Kick-off: inline salt chlorinator for pool sets

Our customer, a large maker of above-ground pools, wants a salt chlorinator to sell with its pumps. It goes in the return hose after the filter, makes chlorine from salted pool water, and has its own controls. We expect 20,000 a year. The price is renegotiated every autumn, so bought parts must be catalogue items that we can tender again. Works cost may be 90 euros at most, without the mains adapter.

What it must do:
- Make 10 g/h of chlorine, for pools up to 45 m³.
- Work in water of 10 to 45 °C with 2,700 to 4,500 ppm of salt, at 2 to 10 m³/h.
- Hold 2.5 bar working pressure, and pass a test at 1.5 times that.
- Stop by itself when the pump stops or gas collects. Hydrogen must never build up while it runs.
- Shed its scale without being opened, and let the owner see scale and gas from outside.

What it must fit:
- Hoses of 32 and 38 mm bore, held by ordinary clips.
- The customer's adapter: 24 V DC, 3 A, with a 5.5 x 2.1 mm plug.
- A level pipe run, with 450 mm between the hoses' far ends of engagement and 200 mm of height in all under the pump cover.
- Nothing but the pipes carries it, so at most 1.2 kg dry, without hose connections.

The owner stands over it, often with wet hands. He must be able to switch it on and off, set a timer, choose full or half output, and start descaling. He needs to read the hours and see a low-salt warning. In autumn he takes it out of the line by hand, without tools. The electronics stay outdoors and get splashed: IP44.

Process and suppliers are open.

## Design

**What the water and the pump cover ask**

The main load is 2.5 bar. It pushes on every opening, so the size and shape of the openings matter more than the weight. Gas is the main danger, and 24 V limits the way the cell is wired.

**1. Nine plates in two stacks, to suit 24 V**

A gap between plates takes about 4.7 V at 2,700 ppm and 25 °C. Eight gaps in series would need 38 V. Eight in parallel would need about 9.5 A and a connection to every plate. I take two stacks of four gaps that share the middle plate: about 19 V and 2.8 A.

Output is 4 gaps x 2.8 A x 85% x 1.32 g/Ah x 80% yield = 10 g/h. The 85% allows for current that leaks past the plates. Six plates need no connection, and the two outer ones are folded from one blank, so two studs feed the cell. The cost aim decides this.

The plates are 0.91 mm titanium at 3.5 mm pitch, which leaves 2.6 mm gaps. The six unconnected ones are 70 x 46 mm and the three fed ones 66 x 46 mm, so the unconnected ones overhang and less current creeps round the ends. All get a ruthenium-iridium oxide coat, because the polarity reverses to shed scale.

**2. One lid carries everything wet**

The stack would fit a 55 mm tube, which is the best shape for pressure. But two poles and a gas probe would then each need a seal in a curved wall, and the electronics a base of their own. I choose a flat-sided chamber, 141 x 96 mm at the rim, open at the top. Plates, paddle and sensors hang from one lid, which is also the floor of the control head. The price is flat walls that bulge.

**3. The head sits over the pipe, at 25 degrees**

Unit and hose tails are 398 mm long. A 165 mm head in line with them would make 563 mm, so it goes on top. A level panel would hold splashed water, and gas would spread under a level lid. Turned to 45 degrees about its centre, the head would reach about 203 mm; at 25 degrees it reaches 181 mm. The lid slopes with it, so gas runs to its high end, where a third stud serves as probe. It falls dry about 6 mm before the plates do.

**4. A clear body with welded necks**

The body is clear blue polycarbonate and the plates' carrier clear ABS, so the owner sees gas and scale. The outer plates' backs hardly scale, so each has three 5 mm holes that show the plate behind, which does; they take 2% of its face. The body's walls are mostly about 5.5 mm, and 3.2 mm round the lid's seal. It has nine fins below and two hoop ribs on one side. The pipe lies at 25 degrees to the rim. In one piece, the necks would need slanting cores; moulded apart, all cores draw square. They are butt welded to pads, each with a conical spigot that centres its neck.

**5. A lid seal that tolerates movement**

Pressure on the mouth is 11,200 mm² x 0.25 MPa = 2.8 kN, or 700 N for each of four M5 screws. A face seal would open as the lid lifts, so a 4 mm O-ring seals radially, squeezed 25%. Four lips on the lid grip the rim from outside and limit its bulge. The lid is a 33 mm deep plug with five ribs. A tongue on the rim keeps it from going in the wrong way round.

**6. Water through the plates, and three ways to stop**

The carrier is an ABS duct round the stack, and blades beside it close the bypass. The open section, between the plates and over the duct's roof, is about 1,000 mm², so 2 m³/h gives 0.55 m/s, against bubbles that rise at about 0.2 m/s.

A gas probe alone acts only once gas has collected, so a paddle senses the flow as well. Its spring gives 0.6 N mm at rest, against 0.2 N mm at most from its weight in water. It swings 21 degrees, and its magnet closes a reed sensor in a dry pocket. The cell runs only while the reed is closed and the probe is under water, so a broken lead also stops it.

The probe is highest only with the pipe near level and the head up. From a lean of about 20 degrees, taken the worst way, the plates would fall dry ahead of it. An accelerometer on the panel board, beside the controller, therefore stops the cell at 15 degrees from level, where the probe still falls dry 2 mm ahead of the plates. Without its signal the cell stays off.

**7. Unions for bare hands**

The thread is 72 x 3 mm trapezoidal. The tail's O-ring seals out to 32.3 mm radius, so the nut holds π x 32.3² x 0.25 = 820 N. Each tail has steps for 38 and 32 mm hose, with twin beads on both.

**8. A dry, light head**

Filling the head with resin would take roughly 0.4 litre and add over 0.4 kg, which breaks the mass limit. A white ASA cover closes on a silicone ring instead, screwed from below. A film seals the four keys. Of 58 W, about 52 W reach the cell; the converter's heat goes through a pad, an aluminium spreader and the lid's floor into the water.

**Bought parts**

O-rings, M4 and M5 hardware, inserts, accelerometer, socket, display and switches are catalogue types; reed and thermistor are to be confirmed.

**Leads**

Three leads with ring lugs join the poles and probe to the power board. Eight cores link the two boards, with a loop that lets the cover lift 60 mm before it is unplugged. The sensors' plugs differ, so they can't be swapped.

**Making, at 20,000 a year**

- Body, necks, lid: moulded PC.
- Carrier, retainer: moulded ABS, the carrier's clear. Cover: moulded ASA.
- Nuts, tails, paddle: moulded PVC; the nuts' threads are then turned.
- Plates: stamped titanium. Studs: headed, threads rolled. Two studs are welded to the fed plates before the coating, which is sent out.
- Overlay: PET film, formed and routed.
- Spring: coiled 316 wire. Spreader: sawn box section.
- Magnet cap, window pane, thermal pad: die cut. Boards: FR4, placed and soldered.

**Assembly**

1. Weld the necks on and melt in the inserts.
2. Lay the paddle in the carrier and put the lid on.
3. Pass poles and probe up through the lid, tighten, and pot the two tabs.
4. Slide in six plates and snap on the retainer.
5. Lower this cartridge into the body, screw it down and pressure test.
6. Fit socket, lugs, sensors, spreader and power board.
7. Build up the cover, plug it in and close it.
8. Run the nuts on; pack the tails loose.

Notches at the lid's ends take a screwdriver. Taking the cell out is a workshop job; descaling is not.

**Check against the brief**

- 10 g/h: to be tested at 25 °C. Missed in cold, weak brine: at 10 °C and 2,700 ppm a gap wants over 5 V, and the converter stops at 20 V for four. The plates must stand closer, so that four gaps need less than that; a cell test at 10 °C has to give the pitch, and scale will bridge narrower gaps sooner.
- 2.5 bar: missed as a standing pressure. I estimate 24 MPa in the floor's corner; PC yields at 60 but bears only about 14 for years. Standing pressure should stay under 1 bar, which the lid's screw holes set (2.5 x 14 / 35). Peaks of 2.5 bar and the 3.75 bar test are to be tested, with the lid's screw holes (about 35 MPa) and its seal, which may lose half its squeeze. The body's floor must be thicker, and so must the lid's flange round its screws, worked out to keep both under 14 MPa at 2.5 bar; that draws on the 150 g of mass left.
- 2 to 10 m³/h: to be tested. The paddle should close the reed near 2, which leaves no margin: a softer spring must bring that below 2, and still outdo the paddle's weight. At 10, the 26.4 mm bore sees 5.1 m/s; with 38 mm hose the tail's end can be sawn off, for 3.4 m/s.
- Stop on no flow or gas: to be tested, with the stop at a lean of 15 degrees, which lets the small leans of a hose line pass.
- Water up to 45 °C: to be tested with the pressure.
- Descaling unopened: to be tested; the cell reverses its polarity.
- Scale and gas seen from outside: met. Gas shows through the clear body. An opaque carrier would leave only the plates' ends in view, so it is clear, which costs more, and the outer plates have sight holes. These lie 30 mm below the lid's underside and 26 mm in from its edge: atan(30 / 26) = 49 degrees, so a look down at 45 passes under the lid.
- Pipe run 450 mm: met, 398. Height 200 mm: met, 181.
- Mass 1.2 kg: to be checked. It is 1.05 by estimate as drawn, without the thicker floor and flange.
- Hoses: met, by tails of 38 and 32 mm with at least 19 mm behind the beads for a clip. Adapter: met; the socket takes its 5.5 x 2.1 plug, and the cell at most 2.8 x 20 = 56 W of its 72, which leaves 16 for losses and controls.
- Removal by hand: to be tested. The two 83 mm nuts are made to turn without tools, but the torque that frees them after a season isn't shown.
- Controls: to be tested, once the controller's software is written; four keys, two digits and three lamps are there for it.
- IP44: to be tested.
- Catalogue parts: met for the standard hardware; to be confirmed for the two potted sensors, which need their own plugs fitted.
- 90 euros: not costed; parts, coating and assembly have to be priced before release. Two fed studs, the folded outer plate, moulded plastics and square-drawing moulds serve it.

The model below doesn't have the closer plates, the softer spring or the thicker floor and flange yet, and can't be released without them.

design.py (build123d, millimetres) builds the pieces and their assembly, and ends with product, the parts list, where each made piece names the folder of its shop programs. Its other words: bodies: what moves as one, the first standing still; joins: how the copies of a body hold; joints: a tree, each at 0 in the pose drawn; holds_by: the pair that keeps a setting, or hand, or load; stops: copies that meet at the end of a range; springs: their two ends; cables: drawn only; order: each copy with the way it comes from, and how far; show: about six seconds of the product at work; stands: false if it is held, hung or bolted down; mounted: what a wall, door or bench holds; comes_out: pulls right out; beside: lies by the product; in_place: wound, tied or threaded where it sits; yearly: how many are made in a year; spec: the ratings, loads, sizes and flows of such a product; lead: screwed in along its way. Part 1 of 2:

FILE: design.py
"""Inline pool salt chlorinator, 10 g/h at 24 V: a control head on a clear electrolysis cell."""
import functools
import math

from build123d import *


def sin(angle):
    return math.sin(math.radians(angle))


def cos(angle):
    return math.cos(math.radians(angle))


def tan(angle):
    return math.tan(math.radians(angle))


# ---- Frames. Pieces of head and cell have z = 0 at the panel; water flows toward +x.
NUT_D = 83
AXIS_Z = NUT_D / 2
TILT, HEAD_X, HEAD_Z = 25, -35, 108  # the panel's slope, and its centre from the middle of the pipe
HEAD = Pos(HEAD_X, 0, AXIS_Z + HEAD_Z) * Rot(0, -TILT, 0)
LINE = Pos(0, 0, AXIS_Z)  # the middle of the pipe, the necks' origin
PIPE = HEAD.inverse() * LINE  # the same, seen from the head
DRAFT, PIN_DRAFT = 1, 0.6
PLAY = 0.3  # between mouldings
SHUT_OFF = 3  # a window's edges lean so much where the mould's halves shut on each other in it

# ---- Body
RIM_Z, FLOOR_Z, EDGE_R = -19, -115, 7
WALL, INNER_R = 5.5, 4  # the pressure wall, and the radius of its wet corners
SUMP_X, SUMP_WALL, SUMP_R, SUMP_DROP = 46, 6, 1, 1.5  # the core reaches further into the sharp corner under the outlet, which would be a lump
SIDES = [(DRAFT, 70.5, 2.5), (58, 63.5, 1.5), (90, 48, 1), (122, 64, 1), (180 - DRAFT, 70.5, 1)]  # bearing, distance at the rim, draft
CORE_DRAFTS = (2.1, 1.5, 1, 1, 0.6)  # inside: the end walls thin out toward the pads
CROWN = 0.5  # the end walls rise so much toward the parting line
CREASE_Y, CREASE_Z, TUCK = 46.5, 27, 16  # under a line along the pipe the sides tuck in
HUMP_X, HUMP_R, RAMP = 15, 30, 49  # the floor lifts the water through the plates, then falls to the outlet
MOUTH_WALL, MOUTH_R, LEDGE_Z, LEAD_IN, LEAD_ANGLE = 3.2, 11, -27, 2.2, 30  # seat of the lid's seal
INLET_D = 57
OUTLET_D, OUTLET_X, OUTLET_DIP, OUTLET_L = 55, 122, 18, 118  # the outlet slopes down from the floor's hump
THROAT_D, THROAT_Z, THROAT_L = 50, 7, 3  # the outlet neck where it meets its collar
NECK_WALL = 4.2
PAD, PAD_DEPTH = 0.5, 6  # mould cores draw square to each other only, so the necks are butt welded to pads on the body
PILOT_H, PILOT_TAPER, PILOT_TIP, PILOT_PLAY = 1.5, 1.2, 0.8, 0.1  # a conical spigot on each pad centres the neck and traps the inner bead
PORT_DEPTHS = {-1: 12, 1: 8}  # how far each side core reaches in behind its pad
PORT_X = 119.5
THREAD_D, THREAD_PITCH, THREAD_DEPTH, THREAD_ANGLE = 72, 3, 1.5, 30  # trapezoidal union thread
THREAD_START, THREAD_L, THREAD_ROOT, THREAD_PLAY = 4.5, 18, 1.25, 0.25
SOCKET_D, SOCKET_L, FACE_D = 58, 14, 68  # the socket centres the tail, whose O-ring seals on the end face
FINS, FIN_X, FIN_PITCH, FIN_LEAN = 9, -31, 6.55, 8.5
FIN_T, FIN_TOP, FIN_Y, FIN_Z, FIN_SLOPE, FIN_R = 3.4, 25, 46.8, -116.5, 3, 2.5
HOOP_ZS, HOOP_T, HOOP_R = (-42, -48), 1.8, 10  # two hoop ribs, on the far side only
HOOP_Y, HOOP_X, HOOP_END = 51, 55, (68.3, 36)
TONGUE_X, TONGUE_W = 25, 8  # keys the lid: turned end for end, the lid's unbroken lip stands on it
LUGS = [(x, y) for x in (-51, 51) for y in (-47.5, 47.5)]
LUG_R, LUG_Z = 7.5, -33
CORE_D, CORE_OFFSET = 3, (4.3, -5.8)  # a pin cores out the root of each lug
INSERT_HOLE, INSERT_L = 6.4, 9.5  # for an M5 heat-set insert of 7.1 over the knurl
LID_SCREW_D = 5

# ---- Union nut and hose tail
NUT_L, NUT_BEVEL = 32, (8, 6)
NUT_SHOULDER, NUT_FILLET, NUT_HOLE = 6.5, 1.2, 52  # the shoulder holds 820 N at 2.5 bar
NUT_SEAT = NUT_L - NUT_SHOULDER
NUT_X = PORT_X - NUT_SEAT
NUT_ROOT, RELIEF_Z, RELIEF_W = 1.1, NUT_SEAT - 4, 5  # no mould core unscrews here, so the nut's thread is cut, and ends in a relief
NUT_BORE, NUT_THREAD_R = THREAD_D / 2 - THREAD_DEPTH + THREAD_PLAY, THREAD_D / 2 + THREAD_PLAY
RELIEF_R = NUT_THREAD_R + 0.15
RUN_OUT = 45  # the thread ends in a chamfer, so that its last turn has no feather edge
SEAT_R, GATE_ROOM = 32.8, 0.6  # outside this radius the nut's seat and the tail's flange stand back from the vestige of the neck's gate
GRIPS, GRIP_W, GRIP_DEPTH, GRIP_START, GRIP_R = 16, 8, 1.1, 3.5, 1.5
DIMPLES, DIMPLE_D, DIMPLE_DEPTH, DIMPLE_R = 8, 2.4, 0.6, 39  # in the face round the nut's mouth
HOSE_BIG, HOSE_SMALL, TAIL_WALL, BEAD = 38, 32, 2.8, 0.9  # for 38 and 32 mm hose
TAIL_L, TAIL_STEP, TAIL_COLLAR = 85, 57, 22
SPIGOT_L, FLANGE_T = 5.5, 5
UNION_CORD, UNION_RING, GROOVE_W = 2.5, 58, 3.2  # O-ring 58 x 2.5, a little stretched, in the flange's face
GROOVE_Z = SPIGOT_L + 0.8 * UNION_CORD
GUSSETS, GUSSET_T = 16, 1.6
COLLAR_FILLET, GROOVE_FILLET = 1.5, 0.4
TAIL_PLACES = [(-27, 128), (-9, 195)]  # the tails come loose, for the fitter to put under the nuts

# ---- Cover and overlay
HEAD_L, HEAD_W, HEAD_H, HEAD_R, HEAD_EDGE, HEAD_DRAFT = 165, 119, 25.5, 14, 7, 6
COVER_WALL = 2.5
OVERLAY_L, OVERLAY_W, OVERLAY_R = 145, 100, 8
OVERLAY_T = 0.3
KEY_ROW, KEY_PITCH, KEY_SIZE, KEY_R, KEY_RISE = 22, 24.5, 13.5, 3.5, 0.7
KEYS = {"power": (-7, -KEY_PITCH), "reverse": (KEY_ROW, -KEY_PITCH), "output": (KEY_ROW, 0), "timer": (KEY_ROW, KEY_PITCH)}
LAMPS = [(4, -KEY_PITCH), (4, 29), (-9, 29)]  # power, low salt, operating status
LAMP_D = 3
LAMP_L, LAMP_COLLAR = 7.5, (4.2, 0.6)
KEY_HOLE = 10  # room for a key's dome to sink
WINDOW_AT, WINDOW = (47.5, 17), (17.5, 23)
WINDOW_R = 1
PANE, PANE_T = (25, 31), 0.5
DISPLAY = (19, 25, 8)  # two digits of 14.2 mm
SWITCH, SWITCH_BASE, SWITCH_H, STEM_D, KEY_TRAVEL = 6, 3.6, 9.5, 3.5, 0.25
BOARD_T = 1.6
PANEL_X, PANEL_W, PANEL_Z = (-18, 64), 80, -9.2  # the panel board's ends, width and top face
PANEL_POSTS = [(x, way * y) for x, y in ((-13, 35), (31, 12), (59, 35)) for way in (-1, 1)]
COVER_POSTS = [(x, y) for x in (-63, 63) for y in (-49, 49)]
POST_D, PILOT_D, SCREW_HOLE = 6, 2.3, 3.2  # for 2.9 mm tapping screws

# ---- Lid
LID_Z = -52
LID_T, DECK_T, LID_FLOOR, SHOULDER_Z, PLUG_DRAFT = 2.8, 4.5, 3.5, -21.5, 3
DECK_Z, DRY_Z = RIM_Z + DECK_T, LID_Z + LID_FLOOR  # top of the flange, and of the floor
LID_CORD, COVER_CORD, SQUEEZE = 4, 2, 0.2  # O-ring cords; the lid's is fitted with silicone grease
LID_SQUEEZE = 0.25  # the lid's ring follows the walls as the pressure spreads them
SEAL_Z = LEDGE_Z + LID_CORD / 2
PILLAR_D, PILLAR_Z = 12, -9.5  # each lid screw holds 700 N at 2.5 bar
LIPS = [(0, SIDES[0][1], 54), (90, SIDES[2][1], 80)]  # bearing, distance, length: they keep the flat walls from bulging off the seal
LIP_T, LIP_H, LIP_PLAY = 4, 6, 0.15
PRY_W, PRY_H = 12, 1.5  # a notch at each end, for a screwdriver to lift the lid off the rim
UPSTAND_T, UPSTAND_H = 1.5, 3.5
RIBS, RIB_T, RIB_Z, BAY_W = (-50, -30, -10, 10, 30), 3, -32, 64  # beside the board's bay the ribs rise to the flange
LID_FILLET = 1.5  # in the corners between floor, walls and ribs
BAFFLE_X, BAFFLE_T, BAFFLE_W, BAFFLE_L = -23, 3, 13.4, 54  # two blades beside the carrier send the water through it, which sweeps the gas out
WELL_X, WELL_D, PROBE_D, PROBE_L, WELL_FLOOR = -43, 9.4, 5, 18, 2
WELLS = {"flow": (0, -84), "heat": (-22, -74)}  # dry pockets in the water: y, and z of the tip
FORK_XS, FORK_Y, FORK_D, FORK_H = (-44.2, -40.5, -36.8), -28, 2.2, 9  # three pins hold the sensors' leads down, clear of the board
JACK_AT, JACK_D = (-68, -41), 8  # panel socket for a 5.5 x 2.1 DC plug
POWER_X, POWER_W, POWER_Z = (-54, 14), 60, -29.5  # the power board's ends, width and underside
POWER_POSTS = [(x, y) for x in (RIBS[0], RIBS[3]) for y in (-26, 26)]
SINK_AT, SINK, SINK_WALL, SINK_R, PAD_T = (-20, -16), (15, 26, 20), 2, 0.5, 1
PLUGS = {"supply": (-48, -15), "heat": (-49.5, -5), "flow": (-49.5, 4), "link": (-38, 14), "cell": (8, 8), "panel": (-12, 0)}
POLE_PITCH, SUPPLY_PITCH, LINK_PITCH = 5, 3.96, 2  # screw terminal, JST VH and JST PH
LOOP_X = -62  # where the link cable turns back
SINK_Z = POWER_Z - PAD_T * (1 - SQUEEZE) - SINK[2]

# ---- Cell: two bipolar stacks of four gaps share the middle plate. Grooves cover the plates' long edges, and the bipolar plates
# overhang the terminal ones, so 85 to 88% of the current crosses all four gaps: 4 x 2.8 A x 85% x 1.32 g/Ah x 80% yield = 10 g/h.
PLATES, PLATE_PITCH, PLATE_T = 9, 3.5, 0.91  # at 2,700 ppm and 25 C a gap takes 4.7 V
PLATE_L, TERMINAL_L, PLATE_H, PLATE_R = 70, 66, 46, 2
SIGHTS, SIGHT_D, SIGHT_PITCH = 3, 5, 12  # holes in each outer plate show the scale on the plate behind it
PLATE_YS = [(k - PLATES // 2) * PLATE_PITCH for k in range(PLATES)]
OUTER_Y = PLATE_YS[-1]
CARRIER_L, CARRIER_W, CARRIER_Z, CARRIER_T = 75.4, 53, -105, 2.5
PLATE_Z = CARRIER_Z + PLAY + PLATE_H  # the plates' upper edge
ROOF_Z, TAB_Z = PLATE_Z + PLAY, LID_Z - CARRIER_T
ROOF_T, END_T, GATEWAY_W = 2, 2.4, 29.4  # the carrier is a duct, whose windows narrow to the stack's width
COVE_R = 1.2  # where the roof meets the walls
SLOT_W, RIDGE_H, RIDGE_ANGLE = 1.15, 2, 70  # the ridges' flanks lead a plate in from 0.8 aside
LINTEL_Z = ROOF_Z - RIDGE_H  # top of the inflow's window
COMB_X, COMB_H, COMB_LEAD = 32, 3, 1.2  # a comb across the outflow holds the plates upright for the retainer
TAB_X, TAB_W, TAB_L, TAB_BEND, TAB_ROOT, STUD_Y = 20, 14, 13, 2, 1, 7.5  # the two poles stand at opposite ends
POCKET_PLAY, POCKET_T = 1.3, 1.6  # each tab lies, with its stud's head, potted in a pocket of the roof
POCKETS = {"outer": (TAB_X, -OUTER_Y, OUTER_Y), "middle": (-TAB_X, 0, TAB_L)}  # x, and the tab's ends in y
GAS_PROBE_X = 50  # a third stud stands in the chamber's highest corner: it falls dry 6 mm before the plates do
STUDS = [(TAB_X, 0), (-TAB_X, STUD_Y), (GAS_PROBE_X, 0)]
STUD_D, STUD_L, STUD_THREAD, STUD_HEAD = 4, 17, 11, (10, 1.6)
SHANK_D, SHANK_L, STUD_CORD, BOSS_D = 5, 5, 1.5, 11.5  # the O-ring passes clear over the thread to a thicker shank
STUD_Z = TAB_Z - PLATE_T
BOSS_ZS = (TAB_Z, TAB_Z, STUD_Z)  # the probe's head bears on its boss without a tab
WASHER_T, STUD_NUT_T, EYE_T, EYE_L = 0.8, 3.2, 0.8, 15
LATCH_X, LATCH_W, LATCH_H, LATCH_T, BARB_W, BARB, BARB_Z = 31, 11, 11, 1.8, 4.4, 0.8, -97

# ---- Flow paddle
# A torsion spring holds its heel against the lid with 0.6 N mm; its weight in water gives 0.2 N mm at most, in any attitude.
# On the reed the spring gives 0.9 N mm, which takes 2 m3/h.
SPRING_WIRE, SPRING_R, SPRING_COILS, SPRING_PITCH, SPRING_PRELOAD, SPRING_LEG, SPRING_Y = 0.3, 1.8, 7, 0.35, 40, 10, 10.6
PIVOT_X, PIVOT_D, PADDLE_REST = -50, 3, 18
PIVOT_Z = LID_Z - SPRING_R - SPRING_WIRE / 2
BLADE_W, BLADE_L, BLADE_T, HEEL_L, ARM_T = 22, 36, 2.4, 7, 3
NOTCH_W, NOTCH_L = 3.5, 8  # room for the spring, whose leg bears on the notch's edge
MAGNET_D, MAGNET_T, MAGNET_ARM, CAP_D, CAP_T, CUP_D = 6, 3, 24, 8, 1, 11
MAGNET_X = -MAGNET_T  # its face lies on the blade's middle plane
LEG_LEAN = math.degrees(math.atan2(BLADE_T / 2, NOTCH_L) + math.asin((SPRING_R + SPRING_WIRE / 2) / math.hypot(BLADE_T / 2, NOTCH_L)))
SPRING_ANGLE = 360 * SPRING_COILS + 90 + LEG_LEAN - PADDLE_REST
TIP_DX = WELL_X - PIVOT_X - WELL_D / 2 + (LID_Z - WELLS["flow"][1]) * tan(PIN_DRAFT)
TIP_DZ = PIVOT_Z - WELLS["flow"][1]
PADDLE_SWING = PADDLE_REST + math.degrees(math.atan2(TIP_DX, TIP_DZ) - math.asin(BLADE_T / 2 / math.hypot(TIP_DX, TIP_DZ)))

ON = (Align.CENTER, Align.CENTER, Align.MIN)
UNDER = (Align.CENTER, Align.CENTER, Align.MAX)
FLIP = Rot(180, 0, 0)


def level(z):
    return Plane.XY.offset(z)


def turned(profile):
    """A solid of revolution about z through the points (r, z)."""
    with BuildPart() as part:
        with BuildSketch(Plane.XZ):
            Polygon(*profile, align=None)
        revolve(axis=Axis.Z)
    return part.part


def tapered_pin(d, length):
    """A drafted pin that reaches down from z = 0."""
    return turned([(0, 0), (d / 2, 0), (d / 2 - length * tan(PIN_DRAFT), -length), (0, -length)])


def floor_plane(wall):
    """The chamber's floor on the +y side, facing out."""
    return Plane((0, 0, FLOOR_Z), z_dir=(0, sin(DRAFT), -cos(DRAFT))).offset(-wall)


def tuck_plane(wall):
    """The chamber's side under the crease on the +y side, facing out."""
    return Plane(PIPE * Pos(0, CREASE_Y, CREASE_Z) * Rot(-90 - TUCK, 0, 0)).offset(-wall)


@functools.cache
def chamber(wall, radius):
    """The faceted chamber with all edges rounded: its outside, or the room behind that wall."""
    lap, reach, inset = 20, 90, wall + radius
    with BuildPart() as part:
        with BuildSketch(Plane.XZ.offset(lap)) as side:
            x, z = HUMP_X + inset * tan(RAMP / 2), FLOOR_Z + inset / cos(DRAFT) - lap * tan(DRAFT)
            Polygon((-reach, 0), (-reach, z), (x, z), (reach, z - (reach - x) * tan(RAMP)), (reach, 0), align=None)
            fillet(side.vertices().sort_by_distance((x, z, 0))[0], HUMP_R + inset)
        extrude(amount=-reach, taper=DRAFT)
        for (bearing, distance, outer), inner in zip(SIDES, CORE_DRAFTS):
            draft = inner if wall else outer
            out = Vector(cos(bearing) * cos(draft), sin(bearing) * cos(draft), -sin(draft))
            facet = Plane((distance * cos(bearing), distance * sin(bearing), RIM_Z), z_dir=out)
            split(bisect_by=facet.offset(-inset), keep=Keep.BOTTOM)
        split(bisect_by=tuck_plane(inset), keep=Keep.BOTTOM)
        offset(amount=radius, kind=Kind.ARC)
        split(bisect_by=level(RIM_Z), keep=Keep.BOTTOM)
        split(bisect_by=Plane.XZ, keep=Keep.BOTTOM)
        mirror(about=Plane.XZ)
    return part.part


def mouth(inset, z, rounded=True):
    """The octagon of the chamber's rim, so far inside its outer face and laid on that level."""
    lines = [(0, SIDES[0][1] - CROWN), *(side[:2] for side in SIDES[1:-1]), (180, SIDES[-1][1] - CROWN)]
    corners = [(((p - inset) * sin(b) - (q - inset) * sin(a)) / sin(b - a), ((q - inset) * cos(a) - (p - inset) * cos(b)) / sin(b - a))
               for (a, p), (b, q) in zip(lines, lines[1:])]
    with BuildSketch(level(z)) as sketch:
        Polygon(*corners, *((x, -y) for x, y in reversed(corners)), align=None)
        if rounded:
            fillet(sketch.vertices(), MOUTH_R - inset)
    return sketch.sketch


def plug(inset, top, bottom, draft=PLUG_DRAFT, rounded=True):
    """A tapered octagon between two levels; inset is measured at the seal."""
    with BuildPart() as part:
        extrude(mouth(inset + (SEAL_Z - top) * tan(draft), top, rounded), amount=bottom - top, taper=draft)
    return part.part


def skirt(inset, z):
    """The head's outline at that level, so far inside its outer face."""
    inset += (z + HEAD_H) * tan(HEAD_DRAFT)
    with BuildSketch(level(z)) as sketch:
        RectangleRounded(HEAD_L - 2 * inset, HEAD_W - 2 * inset, HEAD_R - inset)
    return sketch.sketch


def port(side):
    """The end face of the inlet (-1) or outlet (1) neck, z pointing out."""
    return Pos(side * PORT_X, 0, 0) * Rot(0, side * 90, 0)


def seam(side):
    """The pad on which that neck is welded, z pointing out and x up the wall."""
    _, distance, draft = SIDES[0 if side > 0 else -1]
    return Plane((side * (distance + PAD), 0, RIM_Z), x_dir=(side * sin(draft), 0, cos(draft)), z_dir=(side * cos(draft), 0, -sin(draft)))


OUTLET = PIPE * Pos(OUTLET_X, 0, 0) * Rot(0, OUTLET_DIP - 90, 0)  # z runs up the outlet into the chamber
NECK_AXES = {-1: Axis(PIPE * port(-1)), 1: Axis(OUTLET)}
NECK_DS = {-1: INLET_D, 1: OUTLET_D}
PADS = {side: seam(side).shift_origin(axis) for side, axis in NECK_AXES.items()}
STRETCH = {side: 1 / abs(axis.direction.dot(seam(side).z_dir)) for side, axis in NECK_AXES.items()}  # of the oval in which a neck meets its pad
THROAT = Plane((PORT_X - SOCKET_L - THROAT_L, 0, THROAT_Z), x_dir=(0, 0, 1), z_dir=(1, 0, 0))


def oval(side, wall, height=0, rise=0):
    """A neck's outline on its pad, less that wall, so high above the pad; its lower end is cut back by rise."""
    r = NECK_DS[side] / 2 - wall
    with BuildSketch(PADS[side].offset(height)) as sketch, Locations((rise / 2, 0)):
        Ellipse(r * STRETCH[side] - rise / 2, r - rise / 2 / STRETCH[side])
    return sketch.sketch


def fins():
    with BuildPart() as part:
        with BuildSketch(Plane(PIPE * Rot(-90, 0, 0))):
            with Locations(*((FIN_X + k * FIN_PITCH, -FIN_TOP) for k in range(FINS))):
                Rectangle(FIN_T, 70, rotation=FIN_LEAN, align=(Align.CENTER, Align.MIN))
        extrude(amount=FIN_Y + 2, taper=PIN_DRAFT)
        crest = Plane(PIPE * Pos(0, FIN_Y, FIN_TOP) * Rot(-90 - FIN_SLOPE, 0, 0))
        foot = floor_plane(FIN_Z - FLOOR_Z)
        split(bisect_by=crest, keep=Keep.BOTTOM)
        split(bisect_by=foot, keep=Keep.BOTTOM)
        tips = [edge for edge in part.edges() if all(abs(plane.to_local_coords(edge.center()).Z) < 0.01 for plane in (crest, foot))]
        fillet(tips, FIN_R)
        mirror(about=Plane.XZ)
    return part.part


def lugs():
    with BuildPart() as part:
        with BuildSketch(level(RIM_Z)):
            for x, y in LUGS:
                if y > 0:
                    with Locations((x, y)):
                        Circle(LUG_R)
                        flare = (LUG_R + 2 * LUG_R * sin(DRAFT)) / cos(DRAFT)
                        touch = (LUG_R * cos(DRAFT), LUG_R * sin(DRAFT))
                        Polygon((-flare, -2 * LUG_R), (flare, -2 * LUG_R), touch, (-touch[0], touch[1]), align=None)
        extrude(amount=LUG_Z - RIM_Z - 2)
        split(bisect_by=Plane((0, LUGS[1][1], LUG_Z), z_dir=floor_plane(0).z_dir), keep=Keep.BOTTOM)
        fillet(part.edges().filter_by_position(Axis.Z, LUG_Z - 1, LUG_Z + 1), 2)
        mirror(about=Plane.XZ)
    return part.part


def hoop(z):
    end_x, end_y = HOOP_END
    with BuildPart() as part:
        with BuildSketch(level(z)) as outline:
            Polygon((end_x + 0.4, end_y - 12), (end_x, end_y), (HOOP_X, HOOP_Y), (-HOOP_X, HOOP_Y), (-end_x, end_y), (-end_x - 0.4, end_y - 12), align=None)
            fillet([corner for row in outline.vertices().group_by(Axis.Y)[1:] for corner in row], HOOP_R)
        extrude(amount=HOOP_T, both=True)
        for way in (-1, 1):
            split(bisect_by=Plane((0, HOOP_Y, z + way * HOOP_T / 2), z_dir=(0, sin(DRAFT), way * cos(DRAFT))), keep=Keep.BOTTOM)
    return part.part


def tongue():
    with BuildPart() as part:
        with BuildSketch(Plane.XZ.offset(WALL / 2 - SIDES[2][1])), Locations((TONGUE_X, RIM_Z)):
            RectangleRounded(TONGUE_W, 2 * LIP_H, 1.5)
        extrude(amount=-WALL / 2 - LIP_T, taper=DRAFT)
        split(bisect_by=level(RIM_Z), keep=Keep.BOTTOM)
    return part.part


@functools.cache
def body_outside():
    with BuildPart() as part:
        add(chamber(0, EDGE_R))
        loft([oval(-1, 0), oval(-1, PAD_DEPTH / 2, -PAD_DEPTH)])
        with Locations(OUTLET):
            Cylinder(OUTLET_D / 2, OUTLET_L, align=ON)
        split(bisect_by=seam(1), keep=Keep.BOTTOM)
        for side in (-1, 1):
            loft([oval(side, NECK_WALL + PILOT_PLAY), oval(side, NECK_WALL + PILOT_TAPER, PILOT_H)])
        add(fins())
        add(lugs())
        add(tongue())
        for z in HOOP_ZS:
            add(hoop(z))
    return part.part


@functools.cache
def body_room():
    """All that opens to the rim: the chamber with its trough, the seal's seat with its lead-in, and the inserts' holes."""
    with BuildPart() as coring:  # the wall stays thin behind the lugs
        with Locations(*((x, y, LEDGE_Z) for x, y in LUGS)):
            add(tapered_pin(4 * LUG_R, LEDGE_Z - LUG_Z + 4))
        add(plug(MOUTH_WALL, RIM_Z, LID_Z, DRAFT), mode=Mode.INTERSECT)
    with BuildPart() as sump:
        add(Pos(0, 0, -SUMP_DROP) * chamber(SUMP_WALL, SUMP_R))
        split(bisect_by=Plane((SUMP_X, 0, FLOOR_Z), z_dir=(cos(PLUG_DRAFT), 0, sin(PLUG_DRAFT))), keep=Keep.TOP)
    with BuildPart() as part:
        with Locations(OUTLET):
            Cylinder(OUTLET_D / 2 - WALL, OUTLET_L, align=ON)
        split(bisect_by=seam(1).offset(-PORT_DEPTHS[1]), keep=Keep.BOTTOM)
        add(chamber(WALL, INNER_R))
        add(sump.part)
        add(plug(MOUTH_WALL, RIM_Z, LEDGE_Z, DRAFT))
        add(coring.part)
        extrude(mouth(MOUTH_WALL - LEAD_IN * tan(LEAD_ANGLE), RIM_Z), amount=-LEAD_IN, taper=LEAD_ANGLE)
        with Locations(*((x, y, RIM_Z) for x, y in LUGS)):
            add(tapered_pin(INSERT_HOLE + 0.1, INSERT_L + 1.5))
        with Locations((0, 0, RIM_Z)), GridLocations(*(2 * (at + by) for at, by in zip(LUGS[-1], CORE_OFFSET)), 2, 2):
            add(tapered_pin(CORE_D, 3 * CORE_D))
    return part.part


def port_hole(side):
    """The way through a pad. Its sill rises with the floor behind it, so that the wall keeps its thickness."""
    wall, depth = NECK_WALL + PILOT_TAPER + PILOT_TIP, PORT_DEPTHS[side]
    rise = depth * tan(OUTLET_DIP + TILT) / 2 if side > 0 else 0
    with BuildPart() as part:
        loft([oval(side, wall, PILOT_H), oval(side, wall + 0.4, -depth, rise)])
    return part.part


def make_body():
    with BuildPart() as part:
        add(body_outside())
        for void in (body_room(), port_hole(-1), port_hole(1)):
            add(void, mode=Mode.SUBTRACT)
    return part.part


def thread_turn(root, rim, width):
    """One right-hand turn of a thread's groove, so wide at its root; it starts on +x at z = 0."""
    flare = width / 2 + abs(rim - root) * tan(THREAD_ANGLE / 2)
    with BuildPart() as part:
        with BuildLine():
            Helix(THREAD_PITCH, THREAD_PITCH, root)
        with BuildSketch(Plane.XZ):
            Polygon((root, -width / 2), (rim, -flare), (rim, flare), (root, width / 2), align=None)
        sweep(is_frenet=True)
    return part.part


@functools.cache
def collar():
    """A neck's threaded end, its face at z = 0."""
    crest, root = THREAD_D / 2, THREAD_D / 2 - THREAD_DEPTH
    nose, turn = FACE_D / 2, thread_turn(root, crest + 0.2, THREAD_ROOT)
    with BuildPart() as part:
        add(turned([(0, 0), (nose, 0), (nose, -THREAD_START), (crest, -THREAD_START - THREAD_DEPTH), (crest, THREAD_DEPTH - THREAD_L),
                    (nose, -THREAD_L), (0, -THREAD_L - 2)]))
        for k in range(1, THREAD_L // THREAD_PITCH + 2):
            add(Pos(0, 0, -(k + 0.5) * THREAD_PITCH) * turn, mode=Mode.SUBTRACT)
    return part.part


def port_socket():
    r = SOCKET_D / 2
    return turned([(0, 0), (r + 0.3, 0), (r, -0.8), (r - SOCKET_L * tan(PIN_DRAFT), -SOCKET_L), (0, -SOCKET_L)])


def inlet_neck(hollow):
    """The inlet neck's outside, or the water way in it."""
    length = PORT_X - INLET_D / 2
    with BuildPart() as part:
        with Locations(port(-1) * Pos(0, 0, -SOCKET_L)):
            if hollow:
                add(tapered_pin(INLET_D - 2 * NECK_WALL + 1.1, length))
            else:
                Cylinder(INLET_D / 2, length, align=UNDER)
        split(bisect_by=Plane(PIPE.inverse() * seam(-1).location), keep=Keep.TOP)
        add(port(-1) * (port_socket() if hollow else collar()))
    return part.part


def outlet_neck(hollow):
    """The outlet neck's outside, or the water way in it: it flares from the collar up to the pad's oval."""
    wall = NECK_WALL if hollow else 0
    with BuildPart() as part:
        with BuildSketch(THROAT) as throat:
            Circle(THROAT_D / 2 - wall)
        loft([throat.sketch, PIPE.inverse() * oval(1, wall)])
        if not hollow:
            add(port(1) * collar())
    return part.part


def outlet_socket():
    with BuildPart() as part:
        add(port(1) * port_socket())
        with Locations(Location(THROAT)):
            Cone(THROAT_D / 2 - NECK_WALL, THROAT_D / 2 - NECK_WALL + 0.5, THROAT_L, align=ON)
    return part.part


def make_inlet_neck():
    with BuildPart() as part:
        add(inlet_neck(hollow=False))
        add(inlet_neck(hollow=True), mode=Mode.SUBTRACT)
    return part.part


def make_outlet_neck():
    with BuildPart() as part:
        add(outlet_neck(hollow=False))
        add(outlet_neck(hollow=True), mode=Mode.SUBTRACT)
        add(outlet_socket(), mode=Mode.SUBTRACT)
    return part.part


def dimples():
    with BuildPart() as part:
        with PolarLocations(DIMPLE_R, DIMPLES, start_angle=180 / GRIPS):
            Cone(DIMPLE_D / 2, DIMPLE_D / 2 - 0.2, DIMPLE_DEPTH, align=ON)
    return part.part


def nut_blank():
    """The union nut as it leaves the mould."""
    r, lead_in = NUT_D / 2, 4
    waist, edge = NUT_L - NUT_BEVEL[1], NUT_D / 2 - (NUT_L - NUT_BEVEL[1]) * tan(DRAFT)
    with BuildPart() as grip:
        with BuildSketch(Plane(Pos(r - GRIP_DEPTH, 0, GRIP_START) * Rot(0, -DRAFT, 0) * Plane.YZ.location)) as flute:
            Trapezoid(GRIP_W, NUT_L, 90 + PIN_DRAFT, align=(Align.CENTER, Align.MIN))
            fillet(flute.vertices().group_by(Axis.Y)[0], GRIP_R)
        extrude(amount=2 * GRIP_DEPTH)
    with BuildPart() as part:
        with BuildSketch(Plane.XZ) as section:
            corner = (NUT_BORE - 0.1, NUT_SEAT + GATE_ROOM)
            Polygon((NUT_THREAD_R + 0.5, 0), (r, 0), (edge, waist), (edge - NUT_BEVEL[0], NUT_L), (NUT_HOLE / 2, NUT_L), (NUT_HOLE / 2 + 0.2, NUT_SEAT),
                    (SEAT_R - PLAY, NUT_SEAT), (SEAT_R, corner[1]), corner, (corner[0] + (NUT_SEAT - lead_in) * tan(PIN_DRAFT), lead_in), align=None)
            fillet(section.vertices().sort_by_distance((*corner, 0))[0], NUT_FILLET)
        revolve(axis=Axis.Z)
        add(dimples(), mode=Mode.SUBTRACT)
        with PolarLocations(0, GRIPS):
            add(grip.part, mode=Mode.SUBTRACT)
    return part.part


@functools.cache
def make_union_nut():
    turn = thread_turn(NUT_THREAD_R, NUT_BORE - 0.3, NUT_ROOT)
    with BuildPart() as part:
        add(nut_blank())
        with Locations((0, 0, RELIEF_Z)):
            add(turned([(0, 0), (RELIEF_R, 0), (RELIEF_R, -RELIEF_W), (0, -RELIEF_W - RELIEF_R * tan(RUN_OUT))]), mode=Mode.SUBTRACT)
        for k in range(3, int(NUT_SEAT / THREAD_PITCH) + 2):
            add(Pos(0, 0, NUT_SEAT - k * THREAD_PITCH) * turn, mode=Mode.SUBTRACT)
    return part.part


def tail_bore():
    """The water way of the hose tail, as points (r, z)."""
    wide, big, small = SOCKET_D / 2 - PLAY - TAIL_WALL, HOSE_BIG / 2 - TAIL_WALL, HOSE_SMALL / 2 - TAIL_WALL
    return [(wide, 0), (wide - 0.2, SPIGOT_L), (big + 0.4, SPIGOT_L + 5), (big - 0.1, TAIL_STEP - 2), (small + 0.2, TAIL_STEP + 2), (small - 0.2, TAIL_L)]


def make_hose_tail():
    spigot, groove, back = SOCKET_D / 2 - PLAY, UNION_RING / 2 + 0.1, SPIGOT_L + FLANGE_T
    big, small, root = HOSE_BIG / 2, HOSE_SMALL / 2, NUT_HOLE / 2 - 0.5
    collar = big + BEAD + 0.2
    foot = (collar + 0.2, back + 2.5)
    with BuildPart() as gusset:
        with BuildSketch(level(back)):
            with Locations((big, 0)):
                Rectangle(root - big - 0.2, GUSSET_T, align=(Align.MIN, Align.CENTER))
        extrude(amount=TAIL_COLLAR - back - 0.5, taper=DRAFT)
        split(bisect_by=Plane((root, 0, back + NUT_SHOULDER), z_dir=(1, 0, 1)), keep=Keep.BOTTOM)
    with BuildPart() as part:
        with BuildSketch(Plane.XZ) as section:
            with BuildLine():
                Polyline((small, TAIL_L - 2), (small - 0.3, TAIL_L), *reversed(tail_bore()), (spigot - 0.6, 0), (spigot - 0.1, 0.6), (spigot, SPIGOT_L),
                         (groove, SPIGOT_L), (groove, GROOVE_Z), (groove + GROOVE_W - 0.1, GROOVE_Z), (groove + GROOVE_W, SPIGOT_L),
                         (SEAT_R, SPIGOT_L), (SEAT_R + 0.1, SPIGOT_L + GATE_ROOM), (FACE_D / 2, SPIGOT_L + GATE_ROOM), (FACE_D / 2 - 0.05, back),
                         (root, back), foot, (collar, TAIL_COLLAR), (big, TAIL_COLLAR + 1), (big, TAIL_STEP - 7))
                Polyline((big, TAIL_STEP - 3), (big, TAIL_STEP), (small, TAIL_STEP + 3), (small, TAIL_L - 6))
                for r, z in ((big, TAIL_STEP - 7), (small, TAIL_L - 6)):  # twin beads, behind which the hose is clamped
                    ThreePointArc((r, z), (r + BEAD, z + 1.2), (r + BEAD / 2, z + 2))
                    ThreePointArc((r + BEAD / 2, z + 2), (r + BEAD, z + 2.8), (r, z + 4))
            make_face()
            fillet(section.vertices().sort_by_distance((*foot, 0))[0], COLLAR_FILLET)
            fillet(section.vertices().filter_by_position(Axis.Y, GROOVE_Z - 0.1, GROOVE_Z + 0.1), GROOVE_FILLET)
        revolve(axis=Axis.Z)
        with PolarLocations(0, GUSSETS):
            add(gusset.part)
    return part.part


def hood(wall):
    """The cover's outside, or the room behind that wall."""
    with BuildPart() as part:
        extrude(skirt(wall, -HEAD_H), amount=HEAD_H - wall, taper=HEAD_DRAFT)
        fillet(part.edges().group_by(Axis.Z)[-1], HEAD_EDGE - wall)
    return part.part


def screw_post(length):
    """A boss for a tapping screw, its end at z = 0 and its root toward -z."""
    grow = length * tan(PIN_DRAFT)
    return turned([(PILOT_D / 2 + 0.4, 0), (POST_D / 2 - 0.2, 0), (POST_D / 2 - 0.2 + grow, -length), (0, -length), (0, 0.3 - length),
                   (PILOT_D / 2 + 0.05 - grow, 0.3 - length), (PILOT_D / 2 + 0.05, -0.6)])


def make_cover():
    with BuildPart() as part:
        add(hood(0))
        add(hood(COVER_WALL), mode=Mode.SUBTRACT)
        for posts, z in ((COVER_POSTS, DECK_Z), (PANEL_POSTS, PANEL_Z)):
            with Locations(*(Pos(x, y, z) * Rot(180, 0, 0) for x, y in posts)):
                add(screw_post(-z - COVER_WALL + 0.3))
        with Locations(*((x, y, -COVER_WALL) for x, y in PANEL_POSTS)):
            Cylinder(PILOT_D / 2 - 0.1, 0.5, align=ON, mode=Mode.SUBTRACT)
        with Locations(*((x, y, -OVERLAY_T) for x, y in LAMPS)):
            Cylinder(LAMP_COLLAR[0] / 2 + 0.1, LAMP_COLLAR[1], align=UNDER, mode=Mode.SUBTRACT)
        with BuildSketch():
            RectangleRounded(OVERLAY_L + PLAY, OVERLAY_W + PLAY, OVERLAY_R + PLAY / 2)
        extrude(amount=-OVERLAY_T, mode=Mode.SUBTRACT)
        with BuildSketch(), Locations(WINDOW_AT):
            RectangleRounded(PANE[0] + PLAY, PANE[1] + PLAY, 1)
        extrude(amount=-OVERLAY_T - PANE_T, mode=Mode.SUBTRACT)
        with BuildSketch():
            with Locations(WINDOW_AT):
                RectangleRounded(DISPLAY[0] + 1, DISPLAY[1] + 1, 0.6)
            with Locations(*KEYS.values()):
                Circle(KEY_HOLE / 2)
            with Locations(*LAMPS):
                Circle(LAMP_D / 2)
        extrude(amount=-COVER_WALL, mode=Mode.SUBTRACT)
    return part.part


def key_pads(z):
    """The four embossed keys, standing on that level."""
    with BuildPart() as part:
        with BuildSketch(level(z)), Locations(*KEYS.values()):
            RectangleRounded(KEY_SIZE, KEY_SIZE, KEY_R)
        extrude(amount=KEY_RISE, taper=45)
    return part.part


def make_overlay():
    with BuildPart() as part:
        with BuildSketch():
            RectangleRounded(OVERLAY_L, OVERLAY_W, OVERLAY_R)
            with Locations(WINDOW_AT):
                RectangleRounded(*WINDOW, WINDOW_R, mode=Mode.SUBTRACT)
            with Locations(*LAMPS):
                Circle(LAMP_D / 2, mode=Mode.SUBTRACT)
        extrude(amount=-OVERLAY_T)
        add(key_pads(0))
        add(key_pads(-OVERLAY_T), mode=Mode.SUBTRACT)
    return part.part


def make_window_pane():
    with BuildPart() as part:
        with BuildSketch():
            RectangleRounded(*PANE, 1)
        extrude(amount=PANE_T)
    return part.part


LID_EDGE = COVER_WALL + PLAY
UPSTAND = COVER_WALL + COVER_CORD * (1 - SQUEEZE) + COVER_CORD / 2 * tan(HEAD_DRAFT)
NOSE = MOUTH_WALL + LID_CORD * (1 - LID_SQUEEZE)
GLAND_R, GLAND_L = SHANK_D / 2 + STUD_CORD * (1 - SQUEEZE), STUD_CORD + 0.7


def lip(length):
    """A lip under the lid's flange; its inner face, with a lead-in, lies at x = 0."""
    with BuildPart() as part:
        with BuildSketch(level(RIM_Z)):
            Rectangle(LIP_T, length, align=(Align.MIN, Align.CENTER))
        extrude(amount=-LIP_H, taper=PIN_DRAFT)
        chamfer(part.edges().group_by(Axis.Z)[0].sort_by(Axis.X)[0], 1)
    return part.part


def baffles():
    with BuildPart() as part:
        with BuildSketch(level(LID_Z)), Locations((BAFFLE_X, CARRIER_W / 2 + PLAY)):
            Rectangle(BAFFLE_T, BAFFLE_W, align=(Align.CENTER, Align.MIN))
        extrude(amount=-BAFFLE_L, taper=PIN_DRAFT)
        split(bisect_by=tuck_plane(WALL + 1), keep=Keep.BOTTOM)
        fillet(part.edges().filter_by(Axis.X).group_by(Axis.Z)[0], 2)
        mirror(about=Plane.XZ)
    return part.part


def dry_room():
    """The hollow of the plug: six compartments with rounded corners between the ribs, and the board's bay across them."""
    hollow = plug(NOSE + LID_T, DECK_Z, DRY_Z, rounded=False)
    with BuildPart() as bay:
        with BuildSketch(Plane.YZ) as section, Locations((0, DECK_Z)):
            Trapezoid(BAY_W, DECK_Z - RIB_Z, 90 - PLUG_DRAFT, rotation=180, align=(Align.CENTER, Align.MIN))
            fillet(section.vertices().group_by(Axis.Y)[0], 3)
        extrude(amount=2 * RIB_T - RIBS[0], both=True)
        add(hollow, mode=Mode.INTERSECT)
    with BuildPart() as part:
        add(hollow)
        with BuildSketch(level(DRY_Z)), Locations(*((x, 0) for x in RIBS)):
            Rectangle(RIB_T, HEAD_W)
        extrude(amount=DECK_Z - DRY_Z, taper=PIN_DRAFT, mode=Mode.SUBTRACT)
        fillet(part.edges().filter_by_position(Axis.Z, DRY_Z - 1, DECK_Z - 1), LID_FILLET)
        add(bay.part)
    return part.part


def make_lid():
    with BuildPart() as part:
        extrude(skirt(LID_EDGE, DECK_Z), amount=-DECK_T, taper=DRAFT)
        for bearing, distance, length in LIPS:
            with PolarLocations(distance + LIP_PLAY, 2, start_angle=bearing):
                add(lip(length))
        extrude(skirt(UPSTAND, DECK_Z), amount=UPSTAND_H, taper=DRAFT)
        extrude(skirt(UPSTAND + UPSTAND_T, DECK_Z), amount=UPSTAND_H, taper=-DRAFT, mode=Mode.SUBTRACT)
        with Locations(*((x, y, DECK_Z) for x, y in LUGS)):
            Cone(PILLAR_D / 2, PILLAR_D / 2 - 0.2, PILLAR_Z - DECK_Z, align=ON)
        add(plug(MOUTH_WALL + PLAY, RIM_Z, SHOULDER_Z, DRAFT))
        add(plug(NOSE, SHOULDER_Z, LID_Z))
        add(dry_room(), mode=Mode.SUBTRACT)
        add(baffles())
        with Locations(*((x, y, POWER_Z) for x, y in POWER_POSTS)):
            Cone(POST_D / 2 + 0.25, POST_D / 2, POWER_Z - DRY_Z, align=UNDER)
            add(tapered_pin(PILOT_D + 0.1, POWER_Z - DRY_Z), mode=Mode.SUBTRACT)
            Cone(PILOT_D / 2, PILOT_D / 2 + 0.4, 0.6, align=UNDER, mode=Mode.SUBTRACT)
        # The floor is thin under the heat spreader.
        with Locations((*SINK_AT, SINK_Z)):
            Box(SINK[0] + PLAY, SINK[1] + PLAY, DRY_Z + LID_FILLET - SINK_Z, align=ON, mode=Mode.SUBTRACT)
        # The pry notches, one of them over the gate on the body's rim, and the gap for the body's tongue.
        with BuildSketch(level(RIM_Z + PRY_H)):
            with GridLocations(2 * (SIDES[0][1] - MOUTH_WALL) + PRY_W, 0, 2, 1):
                Rectangle(PRY_W, PRY_W)
        extrude(amount=-PRY_H - LIP_H, taper=-PIN_DRAFT, mode=Mode.SUBTRACT)
        with BuildSketch(level(RIM_Z)), Locations((TONGUE_X, SIDES[2][1] + LIP_T / 2)):
            Rectangle(TONGUE_W + 2 * PLAY, LIP_T + 1)
        extrude(amount=-LIP_H, taper=-5, mode=Mode.SUBTRACT)
        with Locations(*((x, FORK_Y, DRY_Z) for x in FORK_XS)):
            Cone(FORK_D / 2, FORK_D / 2 - 0.15, FORK_H, align=ON)
        # Stud bosses, each with the gland of an O-ring and its lead-in.
        for (x, y), z in zip(STUDS, BOSS_ZS):
            with Locations((x, y, z)):
                Cylinder(BOSS_D / 2, LID_Z - z, align=ON)
                add(turned([(0, 0), (GLAND_R + 0.25, 0), (GLAND_R, 0.6), (GLAND_R, GLAND_L), (SHANK_D / 2 + 0.04, GLAND_L),
                            (SHANK_D / 2 + 0.09, DRY_Z - z), (0, DRY_Z - z)]), mode=Mode.SUBTRACT)
        for y, tip in WELLS.values():
            with Locations((WELL_X, y, tip)):
                Cone(WELL_D / 2 - (LID_Z - tip) * tan(PIN_DRAFT), WELL_D / 2, LID_Z - tip, align=ON)
            with Locations((WELL_X, y, tip + WELL_FLOOR)):
                depth = DRY_Z - tip - WELL_FLOOR
                Cone(PROBE_D / 2 + 0.05, PROBE_D / 2 + 0.05 + depth * tan(PIN_DRAFT), depth, align=ON, mode=Mode.SUBTRACT)
        with Locations(*((x, y, RIM_Z) for x, y in LUGS)):
            Cone(LID_SCREW_D / 2 + 0.25, LID_SCREW_D / 2 + 0.35, PILLAR_Z - RIM_Z, align=ON, mode=Mode.SUBTRACT)
        with BuildSketch(level(DECK_Z)):
            with Locations(*COVER_POSTS):
                Circle(SCREW_HOLE / 2)
            with Locations(JACK_AT):
                Circle(JACK_D / 2 + 0.1)
        extrude(amount=-DECK_T, mode=Mode.SUBTRACT)
    return part.part


def cord_ring(outline, cord):
    """An O-ring as it lies along that outline."""
    path = outline.face().outer_wire()
    with BuildPart() as part:
        with BuildSketch(Plane(path @ 0, z_dir=path % 0)):
            Circle(cord / 2)
        sweep(path=path)
    return part.part


def make_lid_seal():
    return cord_ring(mouth((MOUTH_WALL + NOSE) / 2, SEAL_Z), LID_CORD)


def make_cover_seal():
    return cord_ring(skirt(COVER_WALL + COVER_CORD * (1 - SQUEEZE) / 2, DECK_Z + COVER_CORD / 2), COVER_CORD)


def ridges(start, end):
    """The ridges that form a groove for each plate, between two places along x; their roots lie at z = 0."""
    with BuildPart() as part:
        with BuildSketch(Plane.YZ.offset(start)), GridLocations(PLATE_PITCH, 0, PLATES + 1, 1):
            Trapezoid(PLATE_PITCH - SLOT_W, RIDGE_H, RIDGE_ANGLE, align=(Align.CENTER, Align.MIN))
        extrude(amount=end - start)
    return part.part


def comb():
    """The bar across the outflow: its teeth reach between the plates, and are pointed toward the way these come in."""
    tooth, back = (PLATE_PITCH - SLOT_W) / 2, PLATE_L / 2 + PLAY
    with BuildPart() as part:
        with BuildSketch(Plane.YZ.offset(COMB_X)), Locations((0, BARB_Z)), GridLocations(PLATE_PITCH, 0, PLATES - 1, 1):
            Polygon((tooth, 0), (tooth - 0.05, COMB_H), (0.05 - tooth, COMB_H), (-tooth, 0), (-0.4, -COMB_LEAD), (0.4, -COMB_LEAD), align=None)
        extrude(amount=back - COMB_X)
        with BuildSketch(Plane.XZ), Locations((0, BARB_Z)):
            end = CARRIER_L / 2
            Polygon((back, 0), (back + 0.8, -COMB_LEAD), (end - 0.1, -COMB_LEAD), (end, 0), (end - 0.1, COMB_H), (back, COMB_H), align=None)
        extrude(amount=GATEWAY_W / 2 + 1, both=True)
    return part.part


def outflow():
    """The room over the comb, through the end wall and the roof."""
    with BuildPart() as part:
        with BuildSketch(level(BARB_Z)), Locations((COMB_X - 0.1, 0)):
            Rectangle(10, GATEWAY_W, align=(Align.MIN, Align.CENTER))
        extrude(amount=LID_Z - BARB_Z, taper=-SHUT_OFF)
    return part.part


def inflow():
    """The room under the lintel, through the end wall and on under the paddle's arms."""
    with BuildPart() as part:
        with BuildSketch(level(LINTEL_Z)):
            Rectangle(2 * PIVOT_D - PIVOT_X, GATEWAY_W, align=(Align.MAX, Align.CENTER))
        extrude(amount=CARRIER_Z - LINTEL_Z, taper=-SHUT_OFF)
    return part.part


def pocket(pole, wall=0):
    """The outline of a tab's pocket in the roof, with that wall round it."""
    x, start, end = POCKETS[pole]
    with BuildSketch(level(ROOF_Z)) as sketch, Locations((x, (start + end) / 2)):
        RectangleRounded(TAB_W + 2 * (POCKET_PLAY + wall), end - start + 2 * (POCKET_PLAY + wall), 1 + wall)
    return sketch.sketch


def saddle_arms():
    tip = PIVOT_X - PIVOT_D - 0.5
    with BuildSketch(level(LINTEL_Z)) as sketch:
        with Locations((tip, 0)), GridLocations(0, BLADE_W + 2 * PLAY + ARM_T, 1, 2):
            Rectangle(1 - CARRIER_L / 2 - tip, ARM_T, align=(Align.MIN, Align.CENTER))
    return sketch.sketch


def latch_windows():
    with BuildPart() as part:
        with BuildSketch(level(BARB_Z + PLAY)), GridLocations(2 * LATCH_X, CARRIER_W + 0.2 + LATCH_T, 2, 2):
            Rectangle(BARB_W + 2 * PLAY, LATCH_T + 2 * PLAY)
        extrude(amount=CARRIER_Z - CARRIER_T - BARB_Z - PLAY, taper=-SHUT_OFF)
    return part.part

def make_carrier():
    half, inside = CARRIER_W / 2, CARRIER_W - 2 * CARRIER_T + 0.4
    with BuildPart() as duct:
        with BuildSketch(level(CARRIER_Z)):
            RectangleRounded(CARRIER_L - 2 * END_T, inside, 2)
        extrude(amount=ROOF_Z - CARRIER_Z, taper=PIN_DRAFT)
        fillet(duct.edges().group_by(Axis.Z)[-1], COVE_R)
        with BuildSketch(Plane.XZ), Locations((0, ROOF_Z)):  # the plates' play at the lintel
            RectangleRounded(PLATE_L + 2 * PLAY, 2 * RIDGE_H, COVE_R, align=(Align.CENTER, Align.MAX))
        extrude(amount=GATEWAY_W / 2, both=True)
    with BuildPart() as part:
        # Walls stand a little closer at the roof, for draft.
        for z in (LID_Z, CARRIER_Z):
            with BuildSketch(level(BARB_Z)):
                Rectangle(CARRIER_L, CARRIER_W)
            extrude(amount=z - BARB_Z, taper=PIN_DRAFT)
        add(duct.part, mode=Mode.SUBTRACT)
        add(inflow(), mode=Mode.SUBTRACT)
        with BuildSketch(level(BARB_Z)):
            Rectangle(CARRIER_L, GATEWAY_W, align=(Align.MIN, Align.CENTER))
        extrude(amount=CARRIER_Z - BARB_Z, taper=-PIN_DRAFT, mode=Mode.SUBTRACT)
        # A channel over the roof washes the lid under the heat spreader, and then the gas probe.
        with BuildSketch(Plane.YZ) as channel, Locations((0, ROOF_Z + ROOF_T)):
            Trapezoid(inside - 1, LID_Z - ROOF_Z - ROOF_T, 90 + DRAFT, align=(Align.CENTER, Align.MIN))
            fillet(channel.vertices().group_by(Axis.Y)[0], COVE_R)
        extrude(amount=CARRIER_L, both=True, mode=Mode.SUBTRACT)
        # The inflow's lintel closes the grooves, and stops the plates.
        with Locations(Pos(0, 0, ROOF_Z) * FLIP):
            add(ridges(-PLATE_L / 2 - 1, COMB_X - (LINTEL_Z - BARB_Z) * tan(SHUT_OFF)))
        for pole in POCKETS:
            extrude(pocket(pole, POCKET_T), amount=LID_Z - ROOF_Z, taper=DRAFT)
            extrude(pocket(pole), amount=TAB_Z - ROOF_Z, taper=DRAFT, mode=Mode.SUBTRACT)
            extrude(pocket(pole), amount=-RIDGE_H, mode=Mode.SUBTRACT)
        add(outflow(), mode=Mode.SUBTRACT)
        add(comb())
        with BuildSketch(level(LID_Z)), Locations(*STUDS[:2]):
            Circle(BOSS_D / 2 + PLAY / 2)
        extrude(amount=-CARRIER_T, mode=Mode.SUBTRACT)
        # Two arms with open saddles for the paddle.
        extrude(saddle_arms(), amount=LID_Z - LINTEL_Z, taper=PIN_DRAFT)
        with BuildSketch(Plane.XZ), Locations((PIVOT_X, PIVOT_Z)):
            Circle(PIVOT_D / 2 + 0.2)
            Rectangle(PIVOT_D + 0.4, PIVOT_D, align=(Align.CENTER, Align.MIN))
        extrude(amount=half, both=True, mode=Mode.SUBTRACT)
        for way in (-1, 1):
            for x in (-LATCH_X, LATCH_X):
                with BuildSketch(Plane.YZ.offset(x)):
                    Polygon((way * (half - 1), BARB_Z), (way * (half + BARB), BARB_Z), (way * (half + BARB - 0.02), BARB_Z - 0.6),
                            (way * (half - 0.1), BARB_Z - 3.5), (way * (half - 1), BARB_Z - 3.5), align=None)
                extrude(amount=BARB_W / 2, both=True)
    return part.part


def make_retainer():
    inner, top = CARRIER_W / 2 + 0.1, CARRIER_Z + LATCH_H
    with BuildPart() as part:
        with BuildSketch(level(CARRIER_Z)):
            RectangleRounded(CARRIER_L, CARRIER_W - PLAY, 1)
            with GridLocations(2 * LATCH_X, 0, 2, 1):
                RectangleRounded(LATCH_W + 0.6, 2 * (inner + LATCH_T) + 0.6, 0.3)
        extrude(amount=-CARRIER_T)
        with Locations((0, 0, CARRIER_Z)):
            add(ridges(-PLATE_L / 2, PLATE_L / 2))
        # Four loops snap over the carrier's barbs; their windows run out through the floor.
        with BuildSketch(level(CARRIER_Z)), GridLocations(2 * LATCH_X, 2 * inner + LATCH_T, 2, 2):
            Rectangle(LATCH_W, LATCH_T)
        extrude(amount=LATCH_H, taper=PIN_DRAFT)
        fillet(part.edges().filter_by(Axis.Y).filter_by_position(Axis.Z, top - 0.1, top + 0.1), 2)
        add(latch_windows(), mode=Mode.SUBTRACT)
    return part.part


def plate(length):
    with BuildPart() as part:
        with BuildSketch(Plane.XZ), Locations((0, PLATE_Z - PLATE_H / 2)):
            RectangleRounded(length, PLATE_H, PLATE_R)
        extrude(amount=PLATE_T / 2, both=True)
    return part.part


def make_bipolar_plate():
    return plate(PLATE_L)


def tabbed_plate(x, length):
    """A terminal plate whose tab, at x, is bent toward +y."""
    t = PLATE_T
    with BuildPart() as part:
        add(plate(TERMINAL_L))
        with BuildSketch(Plane.YZ.offset(x)) as tab:
            Polygon((-t / 2, PLATE_Z), (t / 2, PLATE_Z), (t / 2, TAB_Z - t), (length, TAB_Z - t), (length, TAB_Z), (-t / 2, TAB_Z), align=None)
            fillet(tab.vertices().sort_by_distance((t / 2, TAB_Z - t, 0))[0], TAB_BEND)
            fillet(tab.vertices().sort_by_distance((-t / 2, TAB_Z, 0))[0], TAB_BEND + t)
        extrude(amount=TAB_W / 2, both=True)
        roots = part.edges().filter_by(Axis.Y).filter_by_position(Axis.Z, PLATE_Z - 0.1, PLATE_Z + 0.1)
        fillet(roots.filter_by_position(Axis.X, x - TAB_W / 2 - 0.1, x + TAB_W / 2 + 0.1), TAB_ROOT)
    return part.part


def make_terminal_plate():
    """The middle electrode."""
    with BuildPart() as part:
        add(tabbed_plate(-TAB_X, TAB_L))
        fillet(part.edges().filter_by(Axis.Z).group_by(Axis.Y)[-1], PLATE_R)
        with Locations((*STUDS[1], TAB_Z)):
            Hole(SHANK_D / 2 + 0.05, depth=PLATE_T)
    return part.part


def make_outer_plate():
    """Both outer electrodes, folded from one blank, so that they share a stud."""
    with BuildPart() as part:
        with Locations((0, -OUTER_Y)):
            add(tabbed_plate(TAB_X, OUTER_Y))
        mirror(about=Plane.XZ)
        with BuildSketch(Plane.XZ), Locations((0, PLATE_Z - PLATE_H / 2)), GridLocations(SIGHT_PITCH, 0, SIGHTS, 1):
            Circle(SIGHT_D / 2)
        extrude(amount=OUTER_Y + 1, both=True, mode=Mode.SUBTRACT)
        with Locations((*STUDS[0], TAB_Z)):
            Hole(SHANK_D / 2 + 0.05, depth=PLATE_T)
    return part.part


def potting(pole, electrode, stud):
    with BuildPart() as part:
        extrude(pocket(pole), amount=TAB_Z - ROOF_Z, taper=DRAFT)
        add(electrode, mode=Mode.SUBTRACT)
        with Locations((*stud, STUD_Z)):
            add(make_stud(), mode=Mode.SUBTRACT)
            Cylinder(SHANK_D / 2 + 0.1, PLATE_T, align=ON, mode=Mode.SUBTRACT)
    return part.part


def make_outer_potting():
    return potting("outer", make_outer_plate(), STUDS[0])


def make_middle_potting():
    return potting("middle", make_terminal_plate(), STUDS[1])


def stud_profile(thread_d=STUD_D):
    r, (head_d, head_t) = SHANK_D / 2, STUD_HEAD
    return [(0, -head_t), (head_d / 2 - 0.4, -head_t), (head_d / 2, 0.4 - head_t), (head_d / 2, 0), (r, 0), (r, SHANK_L),
            (STUD_D / 2, STUD_L - STUD_THREAD - 0.2), (thread_d / 2, STUD_L - STUD_THREAD), (thread_d / 2, STUD_L - 0.5), (STUD_D / 2 - 0.5, STUD_L), (0, STUD_L)]


def make_stud():
    return turned(stud_profile())


def make_paddle():
    with BuildPart() as part:
        with BuildSketch(Plane.YZ) as blade:
            Rectangle(BLADE_W, BLADE_L, align=(Align.CENTER, Align.MAX))
            fillet(blade.vertices().group_by(Axis.Y)[0], 6)
            with Locations((BLADE_W / 2, 0)):
                Rectangle(NOTCH_W, NOTCH_L, align=(Align.MAX, Align.MAX), mode=Mode.SUBTRACT)
        extrude(amount=BLADE_T / 2, both=True)
        # The axle takes the spring over one end; a collar at the other holds it on its saddle.
        span = BLADE_W + 2 * ARM_T + 4 * PLAY
        Cylinder(PIVOT_D / 2, span + 2, rotation=(90, 0, 0))
        with Locations(Pos(0, -span / 2, 0) * Rot(90, 0, 0)):
            Cylinder(SPRING_R, 1.5, align=ON)
        # The heel lies flat under the lid when the water stands.
        with BuildSketch(Plane.XZ):
            rise = LID_Z - PIVOT_Z
            heel = [Vector(x, z).rotate(Axis.Z, PADDLE_REST) for x, z in ((-1.5, rise), (-HEEL_L, rise), (-HEEL_L, rise - 1.2))]
            Polygon((0, 0), (0, PIVOT_D / 2 - 0.1), *heel, (0, -HEEL_L), align=None)
        extrude(amount=BLADE_T / 2, both=True)
        with Locations(Pos(0, 0, -MAGNET_ARM) * Rot(0, -90, 0)):
            Cone(CUP_D / 2, CUP_D / 2 - 0.2, CAP_T - MAGNET_X, align=ON)
        with Locations(Pos(MAGNET_X, 0, -MAGNET_ARM) * Rot(0, 90, 0)):
            Cylinder(MAGNET_D / 2 + 0.05, MAGNET_T, align=ON, mode=Mode.SUBTRACT)
            Cylinder(CAP_D / 2 + 0.1, CAP_T, align=UNDER, mode=Mode.SUBTRACT)
    return part.part


def spring_path():
    """The spring's wire about z, from the leg that lies under the lid to the one on the blade."""
    turns = SPRING_ANGLE / 360
    with BuildLine() as wire:
        coil = Helix(SPRING_PITCH, turns * SPRING_PITCH, SPRING_R)
        Line(coil @ 0 - (coil % 0) * SPRING_LEG, coil @ 0)
        Line(coil @ 1, coil @ 1 + (coil % 1) * SPRING_LEG)
    return wire.wire()


def make_paddle_spring():
    path = spring_path()
    with BuildPart() as part:
        with BuildSketch(Plane(path @ 0, z_dir=path % 0)):
            Circle(SPRING_WIRE / 2)
        sweep(path=path, is_frenet=True)
    return part.part


def disc(d, height, bore=0):
    with BuildPart() as part:
        Cylinder(d / 2, height, align=ON)
        if bore:
            Hole(bore / 2)
    return part.part


def make_magnet_cap():
    return disc(CAP_D, CAP_T)


def make_heat_spreader():
    with BuildPart() as part:
        with BuildSketch(Plane.XZ):
            RectangleRounded(SINK[0], SINK[2], SINK_R)
            Rectangle(SINK[0] - 2 * SINK_WALL, SINK[2] - 2 * SINK_WALL, mode=Mode.SUBTRACT)
        extrude(amount=SINK[1] / 2, both=True)
    return part.part


def make_thermal_pad():
    with BuildPart() as part:
        with BuildSketch():
            RectangleRounded(SINK[0], SINK[1], 1)
        extrude(amount=PAD_T)
    return part.part


def bare_board(ends, width, posts):
    with BuildPart() as part:
        with BuildSketch():
            with Locations((sum(ends) / 2, 0)):
                Rectangle(ends[1] - ends[0], width)
            with Locations(*posts):
                Circle(SCREW_HOLE / 2, mode=Mode.SUBTRACT)
        extrude(amount=BOARD_T)
    return part.part


# The boards are drawn bare; their soldered parts, but for display and keys, stand in their layouts only
def make_power_board():
    return bare_board(POWER_X, POWER_W, POWER_POSTS)


def make_panel_board():
    return bare_board(PANEL_X, PANEL_W, PANEL_POSTS)


# ---- Bought parts
def make_insert():
    with BuildPart() as part:
        add(tapered_pin(INSERT_HOLE + 0.1, INSERT_L))
        with PolarLocations(INSERT_HOLE / 2, 20):
            Box(0.4, 0.4, INSERT_L, rotation=(0, 0, 45), align=UNDER, mode=Mode.SUBTRACT)
        # Two waists, into which the melt flows, hold it against the screw's pull.
        with Locations((0, 0, -3), (0, 0, -6)):
            add(disc(INSERT_HOLE + 1, 1, INSERT_HOLE - 0.6), mode=Mode.SUBTRACT)
        Hole(LID_SCREW_D / 2)
    return part.part


def pan_screw(d, length, head_d, head_t, point, tip_d):
    with BuildPart() as part:
        add(turned([(0, -length), (tip_d / 2, -length), (d / 2, point - length), (d / 2, 0), (head_d / 2, 0),
                    (head_d / 2, 0.5 * head_t), (0.32 * head_d, head_t), (0, head_t)]))
        with Locations((0, 0, head_t)), PolarLocations(0, 2, angular_range=180):
            Box(0.5 * head_d, 0.12 * head_d, 0.6 * head_t, align=UNDER, mode=Mode.SUBTRACT)
    return part.part
